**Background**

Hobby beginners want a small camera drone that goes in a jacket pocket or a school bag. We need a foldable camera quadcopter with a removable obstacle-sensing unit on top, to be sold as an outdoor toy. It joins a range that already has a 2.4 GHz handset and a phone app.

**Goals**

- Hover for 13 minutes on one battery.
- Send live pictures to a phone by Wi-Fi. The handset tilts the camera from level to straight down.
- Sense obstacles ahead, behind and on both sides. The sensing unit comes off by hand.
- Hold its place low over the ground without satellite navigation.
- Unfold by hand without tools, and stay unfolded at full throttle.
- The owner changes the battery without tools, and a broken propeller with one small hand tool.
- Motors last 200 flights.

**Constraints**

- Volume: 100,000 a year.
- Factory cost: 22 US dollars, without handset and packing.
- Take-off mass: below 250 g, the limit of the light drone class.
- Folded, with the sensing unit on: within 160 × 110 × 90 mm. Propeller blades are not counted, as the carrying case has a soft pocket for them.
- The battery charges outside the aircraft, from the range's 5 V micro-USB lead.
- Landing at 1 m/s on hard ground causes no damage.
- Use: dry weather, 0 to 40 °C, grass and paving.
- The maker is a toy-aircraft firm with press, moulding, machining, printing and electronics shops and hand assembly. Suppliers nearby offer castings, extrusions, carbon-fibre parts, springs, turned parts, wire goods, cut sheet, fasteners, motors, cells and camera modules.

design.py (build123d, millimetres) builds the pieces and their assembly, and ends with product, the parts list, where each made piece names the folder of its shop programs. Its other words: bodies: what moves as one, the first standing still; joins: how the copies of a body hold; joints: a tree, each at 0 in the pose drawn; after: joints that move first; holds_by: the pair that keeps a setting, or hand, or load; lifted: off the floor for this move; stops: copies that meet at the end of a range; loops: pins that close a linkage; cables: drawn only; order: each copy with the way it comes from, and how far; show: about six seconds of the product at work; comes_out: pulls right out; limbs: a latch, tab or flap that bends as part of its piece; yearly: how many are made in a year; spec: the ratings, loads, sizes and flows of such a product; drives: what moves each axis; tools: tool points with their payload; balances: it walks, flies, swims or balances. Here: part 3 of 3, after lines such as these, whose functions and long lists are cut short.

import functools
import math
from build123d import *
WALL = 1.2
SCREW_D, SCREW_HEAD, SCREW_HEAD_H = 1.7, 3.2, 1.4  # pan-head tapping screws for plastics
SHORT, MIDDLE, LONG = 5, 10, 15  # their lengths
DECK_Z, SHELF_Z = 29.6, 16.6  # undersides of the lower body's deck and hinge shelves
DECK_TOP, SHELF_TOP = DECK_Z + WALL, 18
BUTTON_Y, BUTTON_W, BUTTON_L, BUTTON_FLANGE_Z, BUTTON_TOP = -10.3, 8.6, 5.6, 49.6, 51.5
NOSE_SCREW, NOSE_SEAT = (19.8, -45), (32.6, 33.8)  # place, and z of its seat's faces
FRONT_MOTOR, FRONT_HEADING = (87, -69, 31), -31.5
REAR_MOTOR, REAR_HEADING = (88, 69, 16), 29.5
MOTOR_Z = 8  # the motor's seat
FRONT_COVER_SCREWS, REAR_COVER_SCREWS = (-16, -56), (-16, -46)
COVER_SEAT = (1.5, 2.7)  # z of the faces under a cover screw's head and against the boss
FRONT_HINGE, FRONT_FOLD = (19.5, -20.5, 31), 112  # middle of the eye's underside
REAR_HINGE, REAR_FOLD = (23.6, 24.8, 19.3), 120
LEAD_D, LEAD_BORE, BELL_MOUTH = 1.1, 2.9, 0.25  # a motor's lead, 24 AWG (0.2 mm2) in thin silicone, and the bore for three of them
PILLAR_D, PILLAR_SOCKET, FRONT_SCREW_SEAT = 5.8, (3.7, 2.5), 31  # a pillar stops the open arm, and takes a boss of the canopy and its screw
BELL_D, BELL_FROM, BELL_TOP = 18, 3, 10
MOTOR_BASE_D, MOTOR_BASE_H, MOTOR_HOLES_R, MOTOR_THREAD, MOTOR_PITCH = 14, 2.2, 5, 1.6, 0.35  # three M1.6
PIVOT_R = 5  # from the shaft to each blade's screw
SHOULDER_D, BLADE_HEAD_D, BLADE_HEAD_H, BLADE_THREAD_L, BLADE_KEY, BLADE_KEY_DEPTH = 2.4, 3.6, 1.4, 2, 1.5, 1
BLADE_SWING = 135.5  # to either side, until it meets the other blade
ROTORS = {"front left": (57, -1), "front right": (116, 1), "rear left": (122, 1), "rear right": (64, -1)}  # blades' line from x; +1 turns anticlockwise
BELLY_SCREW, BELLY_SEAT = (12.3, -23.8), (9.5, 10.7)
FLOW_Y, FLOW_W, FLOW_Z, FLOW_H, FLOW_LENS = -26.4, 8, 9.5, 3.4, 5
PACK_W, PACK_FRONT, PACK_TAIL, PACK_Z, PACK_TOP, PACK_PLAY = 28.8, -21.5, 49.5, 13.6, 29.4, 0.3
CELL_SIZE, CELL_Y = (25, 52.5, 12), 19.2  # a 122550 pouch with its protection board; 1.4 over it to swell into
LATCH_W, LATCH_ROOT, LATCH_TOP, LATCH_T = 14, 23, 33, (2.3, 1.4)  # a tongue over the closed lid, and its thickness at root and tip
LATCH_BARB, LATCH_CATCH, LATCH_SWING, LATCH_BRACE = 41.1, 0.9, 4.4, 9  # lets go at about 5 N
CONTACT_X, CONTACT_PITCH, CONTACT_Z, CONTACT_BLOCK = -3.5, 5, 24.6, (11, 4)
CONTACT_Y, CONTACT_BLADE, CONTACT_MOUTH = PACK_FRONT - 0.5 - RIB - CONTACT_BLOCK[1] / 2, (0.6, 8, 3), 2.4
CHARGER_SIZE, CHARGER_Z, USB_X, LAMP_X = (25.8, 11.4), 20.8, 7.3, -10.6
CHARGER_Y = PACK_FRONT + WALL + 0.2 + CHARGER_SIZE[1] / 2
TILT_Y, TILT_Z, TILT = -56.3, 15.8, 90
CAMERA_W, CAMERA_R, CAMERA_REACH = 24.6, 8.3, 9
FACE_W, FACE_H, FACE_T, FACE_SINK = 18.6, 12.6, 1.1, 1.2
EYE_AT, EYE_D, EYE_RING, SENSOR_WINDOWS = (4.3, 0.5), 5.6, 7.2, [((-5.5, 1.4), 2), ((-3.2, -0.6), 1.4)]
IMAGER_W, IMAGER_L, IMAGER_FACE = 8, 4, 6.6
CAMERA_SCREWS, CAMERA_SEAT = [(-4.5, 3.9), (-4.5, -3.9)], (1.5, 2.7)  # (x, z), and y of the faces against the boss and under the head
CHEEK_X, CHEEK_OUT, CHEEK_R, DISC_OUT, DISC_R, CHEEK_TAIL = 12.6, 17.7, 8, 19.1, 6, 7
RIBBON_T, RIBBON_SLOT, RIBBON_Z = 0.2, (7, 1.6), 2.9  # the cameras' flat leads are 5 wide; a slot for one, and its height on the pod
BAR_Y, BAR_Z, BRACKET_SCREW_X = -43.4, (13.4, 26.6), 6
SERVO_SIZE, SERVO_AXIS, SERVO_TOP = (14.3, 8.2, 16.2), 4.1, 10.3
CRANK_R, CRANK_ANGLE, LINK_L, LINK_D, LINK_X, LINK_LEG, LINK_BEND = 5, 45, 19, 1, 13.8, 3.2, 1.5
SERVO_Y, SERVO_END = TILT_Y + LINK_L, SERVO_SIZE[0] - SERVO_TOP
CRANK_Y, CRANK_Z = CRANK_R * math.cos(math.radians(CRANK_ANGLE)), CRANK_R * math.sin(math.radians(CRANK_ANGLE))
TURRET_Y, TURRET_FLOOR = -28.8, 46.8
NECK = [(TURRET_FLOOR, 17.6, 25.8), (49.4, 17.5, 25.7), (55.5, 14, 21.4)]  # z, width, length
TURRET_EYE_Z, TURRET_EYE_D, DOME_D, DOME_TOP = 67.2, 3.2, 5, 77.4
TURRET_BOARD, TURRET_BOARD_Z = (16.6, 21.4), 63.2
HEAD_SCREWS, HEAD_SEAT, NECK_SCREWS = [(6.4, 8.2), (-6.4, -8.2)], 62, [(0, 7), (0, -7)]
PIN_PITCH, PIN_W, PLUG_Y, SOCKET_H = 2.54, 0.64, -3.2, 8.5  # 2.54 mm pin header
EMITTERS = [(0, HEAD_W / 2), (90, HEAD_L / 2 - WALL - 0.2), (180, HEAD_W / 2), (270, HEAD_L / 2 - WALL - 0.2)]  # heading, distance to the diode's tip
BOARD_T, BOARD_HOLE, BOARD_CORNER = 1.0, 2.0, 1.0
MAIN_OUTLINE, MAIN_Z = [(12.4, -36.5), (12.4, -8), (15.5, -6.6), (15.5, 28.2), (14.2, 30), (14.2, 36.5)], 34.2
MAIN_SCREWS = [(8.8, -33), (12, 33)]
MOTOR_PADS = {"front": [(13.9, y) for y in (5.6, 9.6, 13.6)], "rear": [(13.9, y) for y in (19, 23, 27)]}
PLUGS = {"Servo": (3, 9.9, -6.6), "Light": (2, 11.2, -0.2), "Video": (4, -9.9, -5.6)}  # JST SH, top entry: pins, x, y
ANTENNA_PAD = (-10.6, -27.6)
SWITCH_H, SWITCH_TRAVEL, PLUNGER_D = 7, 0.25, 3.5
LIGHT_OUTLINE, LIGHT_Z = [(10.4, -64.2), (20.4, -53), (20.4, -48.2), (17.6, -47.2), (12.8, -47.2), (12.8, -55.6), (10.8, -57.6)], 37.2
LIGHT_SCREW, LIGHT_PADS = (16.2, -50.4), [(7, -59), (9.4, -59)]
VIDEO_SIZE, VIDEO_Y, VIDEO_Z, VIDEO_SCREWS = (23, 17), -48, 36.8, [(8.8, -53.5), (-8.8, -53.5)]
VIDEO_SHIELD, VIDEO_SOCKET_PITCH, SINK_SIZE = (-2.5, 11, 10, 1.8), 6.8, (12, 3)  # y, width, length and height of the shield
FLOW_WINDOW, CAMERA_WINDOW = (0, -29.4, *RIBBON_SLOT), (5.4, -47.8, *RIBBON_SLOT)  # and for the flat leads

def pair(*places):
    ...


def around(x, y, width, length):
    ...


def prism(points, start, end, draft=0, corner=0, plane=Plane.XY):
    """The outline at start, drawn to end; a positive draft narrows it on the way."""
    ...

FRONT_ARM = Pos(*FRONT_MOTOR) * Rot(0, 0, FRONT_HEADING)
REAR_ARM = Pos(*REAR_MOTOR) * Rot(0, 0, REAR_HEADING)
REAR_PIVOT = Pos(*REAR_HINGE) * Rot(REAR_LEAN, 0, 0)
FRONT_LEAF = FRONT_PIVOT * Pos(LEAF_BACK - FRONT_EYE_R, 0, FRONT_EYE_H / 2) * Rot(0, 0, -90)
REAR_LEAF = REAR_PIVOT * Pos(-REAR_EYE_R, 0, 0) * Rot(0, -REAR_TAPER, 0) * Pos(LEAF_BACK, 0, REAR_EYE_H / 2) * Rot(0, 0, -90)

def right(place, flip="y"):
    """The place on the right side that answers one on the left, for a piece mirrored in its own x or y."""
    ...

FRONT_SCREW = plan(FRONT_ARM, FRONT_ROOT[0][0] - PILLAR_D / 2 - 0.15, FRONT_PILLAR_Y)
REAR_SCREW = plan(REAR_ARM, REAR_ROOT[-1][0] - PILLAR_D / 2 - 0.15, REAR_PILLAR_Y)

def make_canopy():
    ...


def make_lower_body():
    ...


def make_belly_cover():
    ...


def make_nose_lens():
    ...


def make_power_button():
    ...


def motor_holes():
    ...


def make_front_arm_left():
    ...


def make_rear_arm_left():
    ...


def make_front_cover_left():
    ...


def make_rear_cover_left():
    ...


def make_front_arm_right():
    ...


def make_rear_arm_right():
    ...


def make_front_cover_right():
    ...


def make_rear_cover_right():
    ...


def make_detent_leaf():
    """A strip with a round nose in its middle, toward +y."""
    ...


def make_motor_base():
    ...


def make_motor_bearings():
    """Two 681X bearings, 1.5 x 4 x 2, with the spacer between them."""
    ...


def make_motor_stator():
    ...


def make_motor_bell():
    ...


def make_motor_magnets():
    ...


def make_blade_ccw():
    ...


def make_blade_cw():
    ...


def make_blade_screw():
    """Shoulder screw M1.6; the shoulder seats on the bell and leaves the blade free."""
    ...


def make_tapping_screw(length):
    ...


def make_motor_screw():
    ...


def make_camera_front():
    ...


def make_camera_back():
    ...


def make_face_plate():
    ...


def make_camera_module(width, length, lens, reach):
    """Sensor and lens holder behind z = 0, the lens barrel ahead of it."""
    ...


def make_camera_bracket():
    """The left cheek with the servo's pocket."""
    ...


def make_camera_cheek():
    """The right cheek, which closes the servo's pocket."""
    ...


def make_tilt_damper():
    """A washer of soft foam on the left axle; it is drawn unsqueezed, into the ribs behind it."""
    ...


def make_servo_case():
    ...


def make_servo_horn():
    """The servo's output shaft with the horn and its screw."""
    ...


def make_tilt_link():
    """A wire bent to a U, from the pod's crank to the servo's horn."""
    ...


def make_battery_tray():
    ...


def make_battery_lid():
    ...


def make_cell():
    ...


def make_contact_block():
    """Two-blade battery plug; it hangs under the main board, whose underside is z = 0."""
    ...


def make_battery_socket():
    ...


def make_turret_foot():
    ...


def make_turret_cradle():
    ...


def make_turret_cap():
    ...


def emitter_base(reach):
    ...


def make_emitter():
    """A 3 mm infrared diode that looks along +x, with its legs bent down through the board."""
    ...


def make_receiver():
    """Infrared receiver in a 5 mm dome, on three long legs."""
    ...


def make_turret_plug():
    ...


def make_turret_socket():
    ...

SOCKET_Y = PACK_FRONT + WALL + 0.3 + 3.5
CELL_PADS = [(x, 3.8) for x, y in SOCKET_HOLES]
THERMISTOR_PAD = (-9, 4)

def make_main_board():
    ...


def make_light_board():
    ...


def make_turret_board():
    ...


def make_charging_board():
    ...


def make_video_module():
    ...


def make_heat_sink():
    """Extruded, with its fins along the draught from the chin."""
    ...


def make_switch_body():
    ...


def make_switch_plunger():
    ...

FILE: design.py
def make_sh_socket(pins):
    """JST SH header, top entry, its row along y."""
    with BuildPart() as socket:
        add(prism(around(0, 0, 2.9, pins + 2), 0, 4.25))
        add(prism(around(0, 0, 1.9, pins + 1), 1, 5), mode=Mode.SUBTRACT)
        add(prism(around(1.1, 0, 1, 0.8), 1, 5), mode=Mode.SUBTRACT)  # keyway
    return socket.part


def make_sh_plug(pins):
    with BuildPart() as plug:
        add(prism(around(0, 0, 1.92, pins + 1.02), 1, 4.25))
        add(prism(around(1.1, 0, 0.6, 0.7), 1.5, 4.25))  # key
        add(prism(around(0, 0, 2.8, pins + 2), 4.25, 6))
    return plug.part


# ---- Where everything stands
CORNERS = list(ROTORS)
ARMS = dict(zip(CORNERS, (FRONT_ARM, right(FRONT_ARM), REAR_ARM, right(REAR_ARM))))
BELLS = {c: Pos(ARMS[c].position) * Pos(0, 0, MOTOR_Z) * Rot(0, 0, ROTORS[c][0]) for c in CORNERS}
PIVOTS = {c: [BELLS[c] * Rot(0, 0, turn) * Pos(PIVOT_R, 0, BELL_TOP) for turn in (0, 180)] for c in CORNERS}
CAMERA, TURRET, MAIN_TOP = Pos(0, TILT_Y, TILT_Z), Pos(0, TURRET_Y, 0), MAIN_Z + BOARD_T
UPWARD, TO_NOSE, TO_TAIL, TO_LEFT = Rot(180, 0, 0), Rot(-90, 0, 0), Rot(90, 0, 0), Rot(0, -90, 0)  # the way that a screw points

if __name__ == "__main__":
    leaf, blade_screw, motor_screw, emitter = make_detent_leaf(), make_blade_screw(), make_motor_screw(), make_emitter()
    base, bearings, stator, bell, magnets = make_motor_base(), make_motor_bearings(), make_motor_stator(), make_motor_bell(), make_motor_magnets()
    short, middle, long = (make_tapping_screw(length) for length in (SHORT, MIDDLE, LONG))
    blade_cw, blade_ccw = make_blade_cw(), make_blade_ccw()
    seats = [ARMS[c] * Pos(0, 0, MOTOR_Z) for c in CORNERS]
    assembly = Compound(children=[
        Pos(0, 0, 0) * make_lower_body(),  # Lower body-1
        Pos(0, 0, 0) * make_canopy(),  # Canopy-1
        Pos(0, 0, 0) * make_belly_cover(),  # Belly cover-1
        Pos(0, 0, 0) * make_nose_lens(),  # Nose lens-1
        Pos(0, BUTTON_Y, 0) * make_power_button(),  # Power button-1
        ARMS["front left"] * make_front_arm_left(),  # Front left arm-1
        ARMS["front right"] * make_front_arm_right(),  # Front right arm-1
        ARMS["rear left"] * make_rear_arm_left(),  # Rear left arm-1
        ARMS["rear right"] * make_rear_arm_right(),  # Rear right arm-1
        ARMS["front left"] * make_front_cover_left(),  # Front left leg cover-1
        ARMS["front right"] * make_front_cover_right(),  # Front right leg cover-1
        ARMS["rear left"] * make_rear_cover_left(),  # Rear left cover-1
        ARMS["rear right"] * make_rear_cover_right(),  # Rear right cover-1
        *[place * leaf for left in (FRONT_LEAF, REAR_LEAF) for place in (left, right(left, "x"))],  # Detent leaf spring
        *[seat * base for seat in seats],  # Motor base
        *[seat * bearings for seat in seats],  # Motor bearings
        *[seat * stator for seat in seats],  # Motor stator
        *[BELLS[c] * bell for c in CORNERS],  # Motor bell
        *[BELLS[c] * magnets for c in CORNERS],  # Motor magnets
        *[seat * Pos(*at, -WALL) * UPWARD * motor_screw for seat in seats for at in motor_holes()],  # Motor screw
        *[ARMS[c] * Pos(x, 0, COVER_SEAT[0]) * UPWARD * short for c in CORNERS for x in (FRONT_COVER_SCREWS if "front" in c else REAR_COVER_SCREWS)],  # Cover screw
        *[place * blade_cw for c in CORNERS if ROTORS[c][1] < 0 for place in PIVOTS[c]],  # Propeller blade CW
        *[place * blade_ccw for c in CORNERS if ROTORS[c][1] > 0 for place in PIVOTS[c]],  # Propeller blade CCW
        *[place * blade_screw for c in CORNERS for place in PIVOTS[c]],  # Shoulder screw
        *[Pos(*at, FRONT_SCREW_SEAT) * UPWARD * middle for at in pair(FRONT_SCREW)],  # Front hinge screw
        *[Pos(*at, SHELF_Z - WALL) * UPWARD * long for at in pair(REAR_SCREW)],  # Rear hinge screw
        *[Pos(*at, NOSE_SEAT[0]) * UPWARD * short for at in pair(NOSE_SCREW)],  # Nose screw
        *[Pos(*at, BELLY_SEAT[0]) * UPWARD * short for at in pair(BELLY_SCREW)],  # Belly screw
        Pos(0, 0, MAIN_Z) * make_main_board(),  # Main board-1
        Pos(0, 0, LIGHT_Z) * make_light_board(),  # Light board-1
        Pos(0, VIDEO_Y, VIDEO_Z) * make_video_module(),  # Video module-1
        Pos(0, VIDEO_Y + VIDEO_SHIELD[0], VIDEO_Z + BOARD_T + VIDEO_SHIELD[3]) * make_heat_sink(),  # Heat sink-1
        *[Pos(*at, z + BOARD_T) * short for places, z in ((pair(*MAIN_SCREWS), MAIN_Z), (pair(LIGHT_SCREW), LIGHT_Z), (VIDEO_SCREWS, VIDEO_Z)) for at in places],  # Board screw
        Pos(CONTACT_X, CONTACT_Y, MAIN_Z) * make_contact_block(),  # Battery contact block-1
        Pos(0, TURRET_Y + PLUG_Y, MAIN_TOP) * make_turret_socket(),  # Turret socket-1
        Pos(0, BUTTON_Y, MAIN_TOP) * make_switch_body(),  # Power switch-1
        Pos(0, BUTTON_Y, MAIN_TOP) * make_switch_plunger(),  # Power switch plunger-1
        Pos(*PLUGS["Servo"][1:], MAIN_TOP) * make_sh_socket(PLUGS["Servo"][0]),  # Servo socket-1
        Pos(*PLUGS["Light"][1:], MAIN_TOP) * make_sh_socket(PLUGS["Light"][0]),  # Light socket-1
        Pos(*PLUGS["Video"][1:], MAIN_TOP) * make_sh_socket(PLUGS["Video"][0]),  # Video socket-1
        Pos(*PLUGS["Servo"][1:], MAIN_TOP) * make_sh_plug(PLUGS["Servo"][0]),  # Servo plug-1
        Pos(*PLUGS["Light"][1:], MAIN_TOP) * make_sh_plug(PLUGS["Light"][0]),  # Light plug-1
        Pos(*PLUGS["Video"][1:], MAIN_TOP) * make_sh_plug(PLUGS["Video"][0]),  # Video plug-1
        Pos(0, FLOW_Y, FLOW_Z) * UPWARD * make_camera_module(FLOW_W, FLOW_H, FLOW_LENS, 1.2),  # Flow camera-1
        Pos(0, 0, 0) * make_camera_bracket(),  # Camera bracket-1
        Pos(0, 0, 0) * make_camera_cheek(),  # Camera cheek-1
        *[Pos(-CHEEK_X - WALL, BAR_Y, z) * TO_LEFT * short for z in BAR_Z],  # Cheek screw
        *[Pos(*at, DECK_TOP) * short for at in pair((BRACKET_SCREW_X, BAR_Y))],  # Bracket screw
        CAMERA * make_camera_front(),  # Camera front shell-1
        CAMERA * make_camera_back(),  # Camera back shell-1
        CAMERA * Pos(0, FACE_SINK - CAMERA_REACH, 0) * TO_TAIL * make_face_plate(),  # Camera face plate-1
        CAMERA * Pos(EYE_AT[0], -IMAGER_FACE, EYE_AT[1]) * TO_TAIL * make_camera_module(IMAGER_W, IMAGER_L, EYE_D, 2.3),  # Front camera-1
        *[CAMERA * Pos(x, CAMERA_SEAT[1], z) * TO_NOSE * short for x, z in CAMERA_SCREWS],  # Camera screw
        Pos(0, SERVO_Y, TILT_Z) * make_servo_case(),  # Tilt servo-1
        Pos(0, SERVO_Y, TILT_Z) * make_servo_horn(),  # Tilt servo horn-1
        CAMERA * Pos(-LINK_X, CRANK_Y, CRANK_Z) * make_tilt_link(),  # Tilt link-1
        CAMERA * Pos(CAMERA_W / 2, 0, 0) * Rot(0, 90, 0) * make_tilt_damper(),  # Tilt damper-1
        Pos(0, 0, 0) * make_battery_tray(),  # Battery tray-1
        Pos(0, 0, 0) * make_battery_lid(),  # Battery lid-1
        Pos(0, CELL_Y, PACK_Z + WALL) * make_cell(),  # Battery cell-1
        Pos(0, CHARGER_Y, CHARGER_Z) * make_charging_board(),  # Charging board-1
        Pos(CONTACT_X, SOCKET_Y, CHARGER_Z + BOARD_T) * make_battery_socket(),  # Battery socket-1
        TURRET * make_turret_foot(),  # Turret foot-1
        TURRET * make_turret_cradle(),  # Turret cradle-1
        TURRET * make_turret_cap(),  # Turret cap-1
        TURRET * Pos(0, 0, TURRET_BOARD_Z) * make_turret_board(),  # Turret board-1
        *[TURRET * Rot(0, 0, heading) * Pos(emitter_base(reach), 0, TURRET_EYE_Z) * emitter for heading, reach in EMITTERS],  # Infrared emitter
        TURRET * make_receiver(),  # Infrared receiver-1
        TURRET * Pos(0, PLUG_Y, 0) * make_turret_plug(),  # Turret plug-1
        *[TURRET * Pos(*at, HEAD_SEAT) * UPWARD * middle for at in HEAD_SCREWS],  # Turret cap screw
        *[TURRET * Pos(*at, NECK[-1][0] - WALL) * UPWARD * short for at in NECK_SCREWS],  # Turret foot screw
    ])


# ---- The product
def copies(name, *numbers):
    return [f"{name}-{n}" for n in numbers]


def one(*names):
    return [f"{name}-1" for name in names]


def made(name, material, finish, **more):
    return {name: {"folder": name.lower().replace(" ", "_"), "material": material, "finish": finish, **more}}


def bought(name, material, finish, grams, **more):
    return {"bought": name, "material": material, "finish": finish, "grams": grams, **more}


def tapped(places, start, end):
    return [{"male": False, "d": MOTOR_THREAD, "pitch": MOTOR_PITCH, "from": [*at, start], "to": [*at, end]} for at in places]


def put(parts, way, travel):
    return {"put": parts, "from": list(way), "travel": travel}


def lead(d, colour, points, start, end):
    """A cable through points (body, place), which leaves along start and arrives along end."""
    places = [Vector(p) for body, p in points]
    ways = [Vector(start), *((b - a).normalized() + (c - b).normalized() for a, b, c in zip(places, places[1:], places[2:])), Vector(end)]
    return {"d": d, "finish": colour, "through": [[body, [round(v, 2) for v in p], [round(v, 3) for v in way.normalized()]] for (body, _), p, way in zip(points, places, ways)]}


def on(body, *points):
    return [(body, p) for p in points]


def bundled(way, n):
    """One of three leads that lie together round a way."""
    places, up, strand = [Vector(p) for p in way], Vector(UP), []
    for before, here, after in zip(places[:1] + places, places, places[1:] + places[-1:]):
        along = (after - before).normalized()
        up = (up - along * up.dot(along)).normalized()
        strand.append(tuple(here + up.rotate(Axis((0, 0, 0), along), 90 - 120 * n) * (LEAD_D / math.sqrt(3))))
    return strand


def motor_lead(corner, k):
    """One of a motor's three leads: down through its seat, along the arm, up the hinge's axis, where folding only twists it, and over a loop to its pad."""
    end, side = corner.split()
    n, arm = k - 1, Plane(FRONT_ARM if end == "front" else REAR_ARM)
    m, (x, y) = n * LEAD_D, MOTOR_PADS[end][k]
    if end == "front":
        flat = [(-6, m, 10.6), (-7, m, 7.1), (-10.2, m / 2 - 1, 4.5 + m / 2), *[(along, -2.65, 4.6 + m) for along in (-16, -24, -48, -56)], (-62, -1.6, 4.2 + m)]
        neck = [(-70.4, 0.7, 4), (-75, 1.1, 3.1), (-79, 1.6, 2.5), (-81.7, 4.4, 2.5), (-82.9, 6.2, 4.9)]
        body = [(19.4, -21.2, 41.8), (16.4, -23, 45), (11.8, -24.1, 44.4), (9.4, -21, 40.8), (11.2, -14.7, 39.2), (13.9, -9, 39.8), (14.4, -3, 41)]
        loop = [(14.2, y - 4, 42.5 + n), (x, y - 0.6, 39.4)]
    else:
        flat = [(-6, m, 10.6), (-7, m, 7.1), (-10.2, m / 2 + 1.6, 4.5 + m / 2), *[(along, 2.65, z + m) for along, z in ((-16, 4.6), (-24, 5), (-40, 6), (-46, 6.4))], (-52, 1.2, 7.2 + m)]
        neck = [(-57, 0, 7.3), (-63, -0.2, 6.9), (-69.5, -3.2, 6.8), (-74.6, -5.6, 6.1), (-77.2, -6.7, 7.6)]
        body = [(23.3, 24.3, 29.6), (19.4, 26.4, 31.7), (16.3, 29.8, 32.3), (15.3, 32.4, 35), (15.3, 33.4, 42), (13, 30.8, 45.6)]
        loop = [(11.7, 24.6 + 3 * n, 44), (x - 0.6, y - 0.1, 38.6)]
    together = bundled([*map(arm.from_local_coords, neck), *body], n)
    points = on(f"{corner} arm", *[tuple(arm.from_local_coords(p)) for p in flat], *together[: len(neck)]) + on("body", *together[len(neck) :], *loop, (x, y, MAIN_TOP + 0.2))
    sign = 1 if side == "left" else -1
    colours = ("red rubber", "black rubber", "yellow rubber")[:: 1 if end == "front" else -1]  # red lies on phase U of a clockwise motor and on W of an anticlockwise one
    return lead(LEAD_D, colours[k], [(b, (sign * p[0], p[1], p[2])) for b, p in points], DOWN, DOWN)


UP, DOWN, AHEAD, BEHIND, LEFT, RIGHT = (0, 0, 1), (0, 0, -1), (0, -1, 0), (0, 1, 0), (1, 0, 0), (-1, 0, 0)
GREY, BLACK, CHARCOAL = "#8b8c8f plastic", "#1b1b1d plastic", "#303033 plastic"
MOTOR = "brushless outrunner motor 1503, 4000 KV, 3.7 V, 6 A, sensorless, shaft 1.5"
SERVO = "micro servo 2 g, 3.7 V, plastic gears 200:1 with potentiometer, 0.02 N m"
SWITCH = "momentary push switch, SMD, 6 mm square, 7 mm high, 1.6 N"
ARM_PIECES = dict(zip(CORNERS, [("Front left arm", "Front left leg cover"), ("Front right arm", "Front right leg cover"), ("Rear left arm", "Rear left cover"), ("Rear right arm", "Rear right cover")]))
BLADES = dict(zip(CORNERS, [copies("Propeller blade CW", 1, 2), copies("Propeller blade CCW", 1, 2), copies("Propeller blade CCW", 3, 4), copies("Propeller blade CW", 3, 4)]))
REAR_AXIS = Plane(REAR_PIVOT).z_dir
TRAIL = 15  # heading of the rear blades at which the front legs pass them
SHOW_TURNS = 4
FOLDS = {
    "front left": (FRONT_HINGE, UP, FRONT_FOLD),
    "front right": ((-FRONT_HINGE[0], *FRONT_HINGE[1:]), DOWN, FRONT_FOLD),
    "rear left": (REAR_HINGE, tuple(-REAR_AXIS), REAR_FOLD),
    "rear right": ((-REAR_HINGE[0], *REAR_HINGE[1:]), tuple(REAR_AXIS), REAR_FOLD),
}


def stowed(corner, heading, swing=0, turns=0):
    """Joint values that turn a rotor's blades to a heading from their arm, measured toward the tail, and swing them together."""
    angle, hand = ROTORS[corner]
    arm = FRONT_HEADING if "front" in corner else REAR_HEADING
    line = arm + heading if "left" in corner else 180 - arm - heading
    turn = (line - angle + 180) % 360 - 180
    side = 1 if "left" in corner else -1
    return {f"{corner} rotor": round(turn * hand + 360 * turns, 1), f"{corner} blade 1": side * swing, f"{corner} blade 2": -side * swing}


def rear_rotors(heading):
    return {**stowed("rear left", heading, 90, SHOW_TURNS), **stowed("rear right", heading, 90, SHOW_TURNS)}

def before_fold(corner):
    """The rear arms fold first, with their blades trailing; the front arms follow, with their blades along the arm."""
    rear = corner.replace("front", "rear")
    if corner == rear:
        return stowed(rear, TRAIL, 90)
    return {**stowed(rear, TRAIL, 90), f"{rear} fold": REAR_FOLD, **stowed(corner, 0)}


def arm_steps(k, corner):
    arm, cover = ARM_PIECES[corner]
    motor = [f"Motor {part}-{k}" for part in ("base", "bearings", "stator", "bell", "magnets")]
    return {"group": f"{corner} arm", "steps": [
        {"put": one(arm)},
        put(motor, UP, 15),
        put(copies("Motor screw", 3 * k - 2, 3 * k - 1, 3 * k), DOWN, 15),
        put(one(cover), DOWN, 10),
        put(copies("Cover screw", 2 * k - 1, 2 * k), DOWN, 10),
    ]}


ON_MAIN_BOARD = one("Turret socket", "Servo socket", "Light socket", "Video socket")
PLUG_TOP = MAIN_TOP + 6
VIDEO_SOCKET_Y, VIDEO_SOCKET_Z = VIDEO_Y + 7.7, VIDEO_Z + BOARD_T + 0.9

product = {
    "name": "Folding camera quadcopter drone with obstacle turret",
    "yearly": 100000,
    "pieces": {
        **made("Lower body", "ABS", GREY),
        **made("Canopy", "ABS", GREY),
        **made("Belly cover", "ABS", BLACK),
        **made("Nose lens", "PC", "#4fb4ff plastic"),
        **made("Power button", "ABS", GREY),
        **{name: entry for names in ARM_PIECES.values() for piece in names for name, entry in made(piece, "ABS", CHARCOAL).items()},
        **made("Detent leaf spring", "stainless spring steel 301", "stainless steel", flexible=True),
        **made("Propeller blade CW", "PA6-GF30", CHARCOAL),
        **made("Propeller blade CCW", "PA6-GF30", CHARCOAL),
        **made("Shoulder screw", "bolt steel 23MnB4", "blackened steel", threads=[{"male": True, "d": MOTOR_THREAD, "pitch": MOTOR_PITCH, "from": [0, 0, -MOTOR_PITCH], "to": [0, 0, -BLADE_THREAD_L]}]),
        **made("Camera bracket", "ABS", BLACK),
        **made("Camera cheek", "ABS", BLACK),
        **made("Camera front shell", "ABS", BLACK),
        **made("Camera back shell", "ABS", BLACK),
        **made("Camera face plate", "ABS", CHARCOAL),
        **made("Tilt link", "stainless steel 304", "stainless steel"),
        **made("Tilt damper", "foam", "black foam"),
        **made("Battery tray", "ABS", GREY),
        **made("Battery lid", "ABS", GREY),
        **made("Turret foot", "ABS", BLACK),
        **made("Turret cradle", "ABS", BLACK),
        **made("Turret cap", "ABS", CHARCOAL),
        **{name: entry for piece in ("Main board", "Light board", "Turret board", "Charging board") for name, entry in made(piece, "FR4", "blue").items()},
        "Motor base": bought(MOTOR, "aluminium", "aluminium", 0.8, threads=tapped(motor_holes(), 0, MOTOR_BASE_H)),
        "Motor bearings": bought(MOTOR, "bearing steel", "steel", 0.4),
        "Motor stator": bought(MOTOR, "copper on silicon steel", "copper", 3.9),
        "Motor bell": bought(MOTOR, "steel", "chrome", 2.8, threads=tapped([(PIVOT_R, 0), (-PIVOT_R, 0)], BELL_TOP, BELL_TOP - 2.2)),
        "Motor magnets": bought(MOTOR, "NdFeB", "nickel", 1.0),
        "Motor screw": {"bought": "ISO7045 M1.6x3"},  # these and the shoulder screws have a nylon locking patch, which is left out
        **{f"{use} screw": {"bought": f"TAPPING {SCREW_D}x{SHORT}"} for use in ("Cover", "Nose", "Belly", "Board", "Cheek", "Bracket", "Camera", "Turret foot")},
        **{f"{use} screw": {"bought": f"TAPPING {SCREW_D}x{MIDDLE}"} for use in ("Turret cap", "Front hinge")},
        "Rear hinge screw": {"bought": f"TAPPING {SCREW_D}x{LONG}"},
        "Video module": bought("Wi-Fi video module 2.4 GHz, 3.7 V, 1 W, with two camera inputs and optical flow", "FR4", "green", 2.2),
        "Heat sink": bought("stick-on heat sink 12 x 12 x 3, with thermal tape", "aluminium", "aluminium", 0.65),
        "Front camera": bought("camera module 720p, 8 x 8, with flat lead 5 mm wide", "plastic and glass", "black plastic", 0.6),
        "Flow camera": bought("optical flow camera module VGA, 8 x 8, with flat lead 5 mm wide", "plastic and glass", "black plastic", 0.4),
        "Tilt servo": bought(SERVO, "plastic", "black plastic", 2.0),
        "Tilt servo horn": bought(SERVO, "acetal", "white plastic", 0.15),
        "Battery cell": bought("lithium polymer pouch cell 122550, 3.7 V, 1.5 Ah, 20 C, with protection board and thermistor", "foil pouch, lithium polymer", "silver foil", 32),
        "Battery contact block": bought("blade battery connector, plug, 2 poles, 5 mm pitch, 25 A", "nylon and plated brass", "black plastic", 1.0),
        "Battery socket": bought("blade battery connector, socket, 2 poles, 5 mm pitch, 25 A", "nylon and phosphor bronze", "black plastic", 0.7),
        "Turret socket": bought("socket strip, 3 ways, 2.54 mm pitch, 8.5 mm high", "PBT and phosphor bronze", "black plastic", 0.15),
        "Turret plug": bought("stacking pin header 1x3, 2.54 mm pitch, 27 mm pins", "PBT and brass", "black plastic", 0.35),
        "Infrared emitter": bought("infrared LED 3 mm, 940 nm, 1.3 V, 20 mA, 0.03 W", "epoxy", "#20202a plastic", 0.1),
        "Infrared receiver": bought("infrared receiver 38 kHz, 5 mm dome, 3.3 V", "epoxy", "#101014 plastic", 0.25),
        "Power switch": bought(SWITCH, "PA6", "black plastic", 0.25),
        "Power switch plunger": bought(SWITCH, "acetal", "grey plastic", 0.03),
        **{f"{use} socket": bought(f"JST SH header, {pins} pins, 1 mm pitch, top entry", "PA6", "white plastic", 0.08) for use, (pins, x, y) in PLUGS.items()},
        **{f"{use} plug": bought(f"JST SH plug, {pins} pins, 1 mm pitch", "PBT", "white plastic", 0.06) for use, (pins, x, y) in PLUGS.items()},
    },
    "bodies": {
        "body": one("Lower body"),
        **{f"{c} arm": [*one(*ARM_PIECES[c]), *[f"Motor {part}-{k}" for part in ("base", "bearings", "stator")], *copies("Motor screw", 3 * k - 2, 3 * k - 1, 3 * k), *copies("Cover screw", 2 * k - 1, 2 * k)] for k, c in enumerate(CORNERS, 1)},
        **{f"{c} bell": [f"Motor bell-{k}", f"Motor magnets-{k}", *copies("Shoulder screw", 2 * k - 1, 2 * k)] for k, c in enumerate(CORNERS, 1)},
        **{f"{c} blade {n}": [blade] for c in CORNERS for n, blade in enumerate(BLADES[c], 1)},
        "camera": [*one("Camera front shell", "Camera back shell", "Camera face plate", "Front camera"), *copies("Camera screw", 1, 2)],
        "horn": one("Tilt servo horn"),
        "link": one("Tilt link"),
        "button": one("Power switch plunger", "Power button"),
        "battery": one("Battery tray", "Battery lid", "Battery cell", "Charging board", "Battery socket"),
    },
    "joins": [
        *[[part, "Main board-1", "solder"] for part in (*ON_MAIN_BOARD, *one("Battery contact block", "Power switch"))],
        *[[f"{use} plug-1", f"{use} socket-1", "press"] for use in PLUGS],  # held by their contacts' friction, and pulled out by hand
        *[[part, "Turret board-1", "solder"] for part in (*copies("Infrared emitter", 1, 2, 3, 4), *one("Infrared receiver", "Turret plug"))],
        ["Turret foot-1", "Canopy-1", "snap"],  # lets go at a pull of about 14 N
        ["Battery socket-1", "Charging board-1", "solder"],
        ["Battery lid-1", "Battery tray-1", "weld"],  # ultrasonic; the ridge that melts is left out
        ["Battery cell-1", "Battery tray-1", "glue"],  # double-sided tape
        ["Camera face plate-1", "Camera front shell-1", "glue"],
        ["Flow camera-1", "Lower body-1", "glue"],  # double-sided tape
        ["Heat sink-1", "Video module-1", "glue"],  # thermal tape
        ["Tilt damper-1", "Camera bracket-1", "glue"],  # the foam is self-adhesive
        ["Nose lens-1", "Canopy-1", "glue"],
        ["Power button-1", "Power switch plunger-1", "press"],
    ],
    "joints": [
        # Each leaf is bent 0.4 mm in a notch and 0.8 mm on the rim; it is drawn unbent, into the eye
        *[{"name": f"{c} fold", "type": "hinge", "on": "body", "moves": f"{c} arm", "at": FOLDS[c][0], "axis": FOLDS[c][1], "range": [0, FOLDS[c][2]], "after": before_fold(c), "lifted": True,
           "holds_by": [f"Detent leaf spring-{k}", f"{ARM_PIECES[c][0]}-1"]} for k, c in enumerate(CORNERS, 1)],
        *[{"name": f"{c} rotor", "type": "hinge", "on": f"{c} arm", "moves": f"{c} bell", "at": tuple(BELLS[c].position), "axis": [0, 0, ROTORS[c][1]]} for c in CORNERS],
        # Spinning pulls the blades straight; a blade's range ends at its fellow, which swings too
        *[{"name": f"{c} blade {n}", "type": "hinge", "on": f"{c} bell", "moves": f"{c} blade {n}", "at": tuple(place.position), "axis": UP, "range": [-BLADE_SWING, BLADE_SWING], "holds_by": "load"} for c in CORNERS for n, place in enumerate(PIVOTS[c], 1)],
        {"name": "camera tilt", "type": "hinge", "on": "body", "moves": "camera", "at": [0, TILT_Y, TILT_Z], "axis": LEFT, "range": [0, TILT]},
        {"name": "servo horn", "type": "hinge", "on": "body", "moves": "horn", "at": [-SERVO_TOP, SERVO_Y, TILT_Z], "axis": LEFT},
        {"name": "tilt link", "type": "hinge", "on": "horn", "moves": "link", "at": [-CAMERA_W / 2, SERVO_Y + CRANK_Y, TILT_Z + CRANK_Z], "axis": LEFT},
        {"name": "power switch", "type": "slide", "on": "body", "moves": "button", "at": [0, BUTTON_Y, MAIN_TOP + SWITCH_H], "axis": DOWN, "range": [0, SWITCH_TRAVEL], "holds_by": one("Power switch", "Power switch plunger")},
        {"name": "battery", "type": "slide", "on": "body", "moves": "battery", "at": [0, PACK_TAIL, CONTACT_Z], "axis": BEHIND, "range": [0, PACK_TAIL - PACK_FRONT], "comes_out": True,
         "after": {"battery latch": LATCH_SWING}, "holds_by": one("Battery lid", "Canopy")},
    ],
    "limbs": [{"name": "battery latch", "of": "Battery lid-1", "box": [[-LATCH_W / 2 - 0.4, LATCH_ROOT + 1, PACK_TOP + 0.8], [LATCH_W / 2 + 0.4, PACK_TAIL + 1, LATCH_TOP + 2]],
               "at": [0, LATCH_ROOT + 1, LATCH_TOP - LATCH_T[0] / 2], "axis": RIGHT, "range": [0, LATCH_SWING]}],
    "loops": [{"between": ["link", "camera"], "at": [-CAMERA_W / 2, TILT_Y + CRANK_Y, TILT_Z + CRANK_Z], "axis": LEFT}],
    "stops": [
        *[{"joint": f"{c} fold", "at": 0, "between": one(ARM_PIECES[c][0], "Lower body")} for c in CORNERS],
        *[{"joint": f"{c} fold", "at": FOLDS[c][2], "between": one(ARM_PIECES[c][1 if "front" in c else 0], "Canopy")} for c in CORNERS],
        {"joint": "power switch", "at": SWITCH_TRAVEL, "between": one("Power switch plunger", "Power switch")},
        {"joint": "battery", "at": 0, "between": one("Battery tray", "Lower body")},
    ],
    "drives": [
        *[{"joint": f"{c} rotor", "by": [f"Motor stator-{k}", f"Motor magnets-{k}"], "rated": 0.008, "peak": 0.014, "speed": 60000, "brake": False} for k, c in enumerate(CORNERS, 1)],
        # The servo turns its horn, and the link passes that on to the camera one to one
        {"joint": "camera tilt", "by": one("Tilt servo", "Tilt servo horn"), "rated": 0.007, "peak": 0.02, "speed": 60, "brake": False},
    ],
    "tools": [{"on": "Front camera-1", "at": [EYE_AT[0], TILT_Y - CAMERA_REACH, TILT_Z + EYE_AT[1]], "payload_kg": 0}],
    "balances": True,
    # Supply: one cell, 3.7 V, 6 A in hover and 24 A at most, through the blade connector to the planes of the main board.
    #   3.7 V: four three-phase bridges (6 A each; three 24 AWG leads to each motor, soldered from above). A drive that loses its motor's back-EMF shuts off.
    #   3.7 V behind a 1.1 A resettable fuse: servo (0.3 A, 3-pin plug), nose lights (0.1 A, 2-pin plug), video module with both cameras (0.3 A, 4-pin plug).
    #   3.0 V: regulator on the main board, 0.15 A: flight processor, inertial sensor, barometer, radio and turret (3-pin header).
    #   5 V:   micro-USB on the cartridge, 0.4 A, to its charger only.
    # The motors have no brake or encoder. The handset, or a long press on the power button, makes the processor cut all four bridges.
    "cables": [
        *[motor_lead(c, k) for c in CORNERS for k in range(3)],
        lead(RIBBON_T, "black rubber", [  # front camera's flat lead: out at the pod's back, up through the chin, under the video module and round into its socket
            *on("camera", (EYE_AT[0], TILT_Y - IMAGER_FACE + IMAGER_L, TILT_Z + RIBBON_Z), (EYE_AT[0], TILT_Y + 4, TILT_Z + RIBBON_Z - 0.4), (EYE_AT[0], TILT_Y + 7.6, TILT_Z + RIBBON_Z)),
            *on("body", (*CAMERA_WINDOW[:2], 32.4), (5.6, -45.4, 35.2), (6.2, -39.6, 35.4), (6.5, -37.9, 37), (VIDEO_SOCKET_PITCH, VIDEO_SOCKET_Y, VIDEO_SOCKET_Z)),
        ], BEHIND, AHEAD),
        lead(RIBBON_T, "black rubber", on("body", (*FLOW_WINDOW[:2], FLOW_Z + FLOW_H), (*FLOW_WINDOW[:2], 26), (0, -29.5, 30), (0, -31.2, 31.4), (0, -35, 31.6), (0, -37.6, 34), (0, -38, 37.4), (0, VIDEO_SOCKET_Y, VIDEO_SOCKET_Z)), UP, AHEAD),  # flow camera's flat lead
        *[lead(0.5, colour, on("body", (SERVO_END, SERVO_Y - 0.6 * n, 23.4), (7.4, SERVO_Y - 0.6 * n, 23.6), (10.8, -37.6 - 0.6 * n, 27.4), (11.2, -37.8 - 0.6 * n, 33), (11.2, -37.6 - 0.6 * n, 37.4), (9.6, -33, 39.4 + 0.6 * n), (7.2, -26, 39 + 0.6 * n),
                               (7.2, -17, 41.4 + 0.6 * n), (PLUGS["Servo"][1] - 0.4, PLUGS["Servo"][2] + 0.5 * n - 3.2, PLUG_TOP + 3.4 + 0.6 * n), (PLUGS["Servo"][1], PLUGS["Servo"][2] + n, PLUG_TOP)), LEFT, DOWN)
          for n, colour in ((-1, "yellow rubber"), (0, "red rubber"), (1, "black rubber"))],  # servo: black on pin 1 (ground), red on 2 (plus), yellow on 3 (signal)
        lead(1.0, "white rubber", on("body", (-VIDEO_SOCKET_PITCH, VIDEO_SOCKET_Y, VIDEO_SOCKET_Z), (-7, -35, 39.2), (-6.8, -27, 39.6), (-7.2, -16, 42.2), (PLUGS["Video"][1] + 0.4, PLUGS["Video"][2] - 3.6, PLUG_TOP + 3.6), (*PLUGS["Video"][1:], PLUG_TOP)), BEHIND, DOWN),  # video module; four cores drawn as one
        *[lead(0.6, colour, on("body", (x, y, LIGHT_Z + BOARD_T), (x + 0.2, y + 2.6, 41), (7.6 + 0.8 * k, -44, 42), (6.6 + 0.8 * k, -28, 42), (6.8 + 0.8 * k, -17, 44), (9.4 + 0.8 * k, -8, 46.6), (PLUGS["Light"][1], PLUGS["Light"][2] - k - 2, PLUG_TOP + 4.6 - 0.6 * k), (PLUGS["Light"][1], PLUGS["Light"][2] - k + 0.5, PLUG_TOP)), UP, DOWN)
          for k, ((x, y), colour) in enumerate(zip(LIGHT_PADS, ("red rubber", "black rubber")))],  # nose lights: red on pin 1 (plus), black on 2 (switched ground)
        lead(0.7, "white rubber", on("body", (*ANTENNA_PAD, MAIN_TOP), (-11, -30, 40), (-14, -38, 42), (-15, -53, 41.6)), UP, AHEAD),  # radio antenna, a quarter wave
        *[lead(d, colour, on("battery", (x, CHARGER_Y + y, CHARGER_Z), (x, CELL_Y - CELL_SIZE[1] / 2, CHARGER_Z - 4)), (0, 0.5, -1), (0, 1, -0.7))
          for (x, y), d, colour in zip((*CELL_PADS, THERMISTOR_PAD), (2.3, 2.3, 0.6), ("red rubber", "black rubber", "white rubber"))],  # cell, in 18 AWG, and its thermistor
    ],
    "order": [  # each arm's leads are threaded before its cover; all leads are soldered or plugged, and the joints sealed, before the canopy goes on
        {"put": one("Lower body")},
        {"group": "pod", "steps": [
            {"put": one("Camera front shell")},
            put(one("Front camera"), BEHIND, 12),
            put(one("Camera back shell"), BEHIND, 12),
            put(copies("Camera screw", 1, 2), BEHIND, 12),
            put(one("Camera face plate"), AHEAD, 5),
        ]},
        {"group": "gimbal", "steps": [
            {"put": one("Camera bracket")},
            put(one("Tilt servo", "Tilt servo horn"), RIGHT, 20),
            put(one("Tilt damper"), RIGHT, 10),
            put(["@pod"], RIGHT, 10),
            put(one("Tilt link"), RIGHT, 6),
            put(one("Camera cheek"), RIGHT, 15),
            put(copies("Cheek screw", 1, 2), RIGHT, 10),
        ]},
        put(["@gimbal"], DOWN, 30),
        put(copies("Bracket screw", 1, 2), UP, 12),
        put(one("Flow camera"), DOWN, 10),
        *[step for k, c in enumerate(CORNERS, 1) for step in (arm_steps(k, c), put([f"@{c} arm"], UP if "front" in c else REAR_AXIS, 25))],
        *[put([f"Detent leaf spring-{k}"], Plane(place).z_dir, 14) for k, place in enumerate((FRONT_LEAF, right(FRONT_LEAF, "x"), REAR_LEAF, right(REAR_LEAF, "x")), 1)],
        {"group": "main board", "steps": [
            {"put": one("Main board")},
            put(ON_MAIN_BOARD, UP, 8),
            put(one("Power switch", "Power switch plunger"), UP, 8),
            put(one("Battery contact block"), DOWN, 8),
        ]},
        put(["@main board"], UP, 20),
        put(one("Light board"), UP, 12),
        put(one("Video module"), UP, 12),
        put(copies("Board screw", *range(1, 9)), UP, 12),
        put([*[f"{use} plug-1" for use in PLUGS], *one("Heat sink", "Power button")], UP, 8),
        {"group": "canopy", "steps": [
            {"put": one("Canopy")},
            {"put": one("Nose lens"), "path": [[0, 3.5, 0], [0, 0, -25]]},
        ]},
        put(["@canopy"], UP, 35),
        put([*copies("Nose screw", 1, 2), *copies("Front hinge screw", 1, 2)], DOWN, 35),
        put(one("Belly cover"), DOWN, 30),
        put([*copies("Belly screw", 1, 2), *copies("Rear hinge screw", 1, 2)], DOWN, 20),
        put([blade for c in CORNERS for blade in BLADES[c]], UP, 10),
        put(copies("Shoulder screw", *range(1, 9)), UP, 10),
        {"group": "sensor board", "steps": [
            {"put": one("Turret board")},
            put([*copies("Infrared emitter", 1, 2, 3, 4), "Infrared receiver-1"], UP, 8),
            put(one("Turret plug"), DOWN, 8),
        ]},
        {"group": "turret", "steps": [
            {"put": one("Turret cradle")},
            put(["@sensor board"], UP, 35),
            put(one("Turret cap"), UP, 20),
            put(copies("Turret cap screw", 1, 2), DOWN, 20),
            put(one("Turret foot"), DOWN, 22),
            put(copies("Turret foot screw", 1, 2), DOWN, 20),
        ]},
        put(["@turret"], UP, 20),
        {"group": "charger", "steps": [{"put": one("Charging board")}, put(one("Battery socket"), UP, 6)]},
        {"group": "cartridge", "steps": [
            {"put": one("Battery tray")},
            put(one("Battery cell"), UP, 16),
            put(["@charger"], UP, 12),
            put(one("Battery lid"), UP, 10),
        ]},
        put(["@cartridge"], BEHIND, 70),
    ],
    "show": [
        {"light": True, "seconds": 0.5},
        {"move": {**{f"{c} rotor": 360 * SHOW_TURNS / 2 for c in CORNERS}, "camera tilt": TILT}, "seconds": 1.3, "steady": True},
        {"move": {**{f"{c} rotor": stowed(c, TRAIL * ("rear" in c), turns=SHOW_TURNS)[f"{c} rotor"] for c in CORNERS}, "camera tilt": 0}, "seconds": 1.3, "steady": True},
        {"move": rear_rotors(TRAIL), "seconds": 0.4},
        {"move": {f"{c} fold": REAR_FOLD for c in CORNERS[2:]}, "seconds": 1.1},
        {"move": {f"{c} fold": FRONT_FOLD for c in CORNERS[:2]}, "seconds": 1.2},
        {"move": rear_rotors(60), "seconds": 0.4},
    ],
    "spec": {
        "grams": 175,
        "size": [None, None, DOME_TOP],
        "volts": 3.7,
        "watts": 22,
        "run_hours": 0.22,
        "use": "toy, outdoor",
        "rpm": 10000,
    },
}
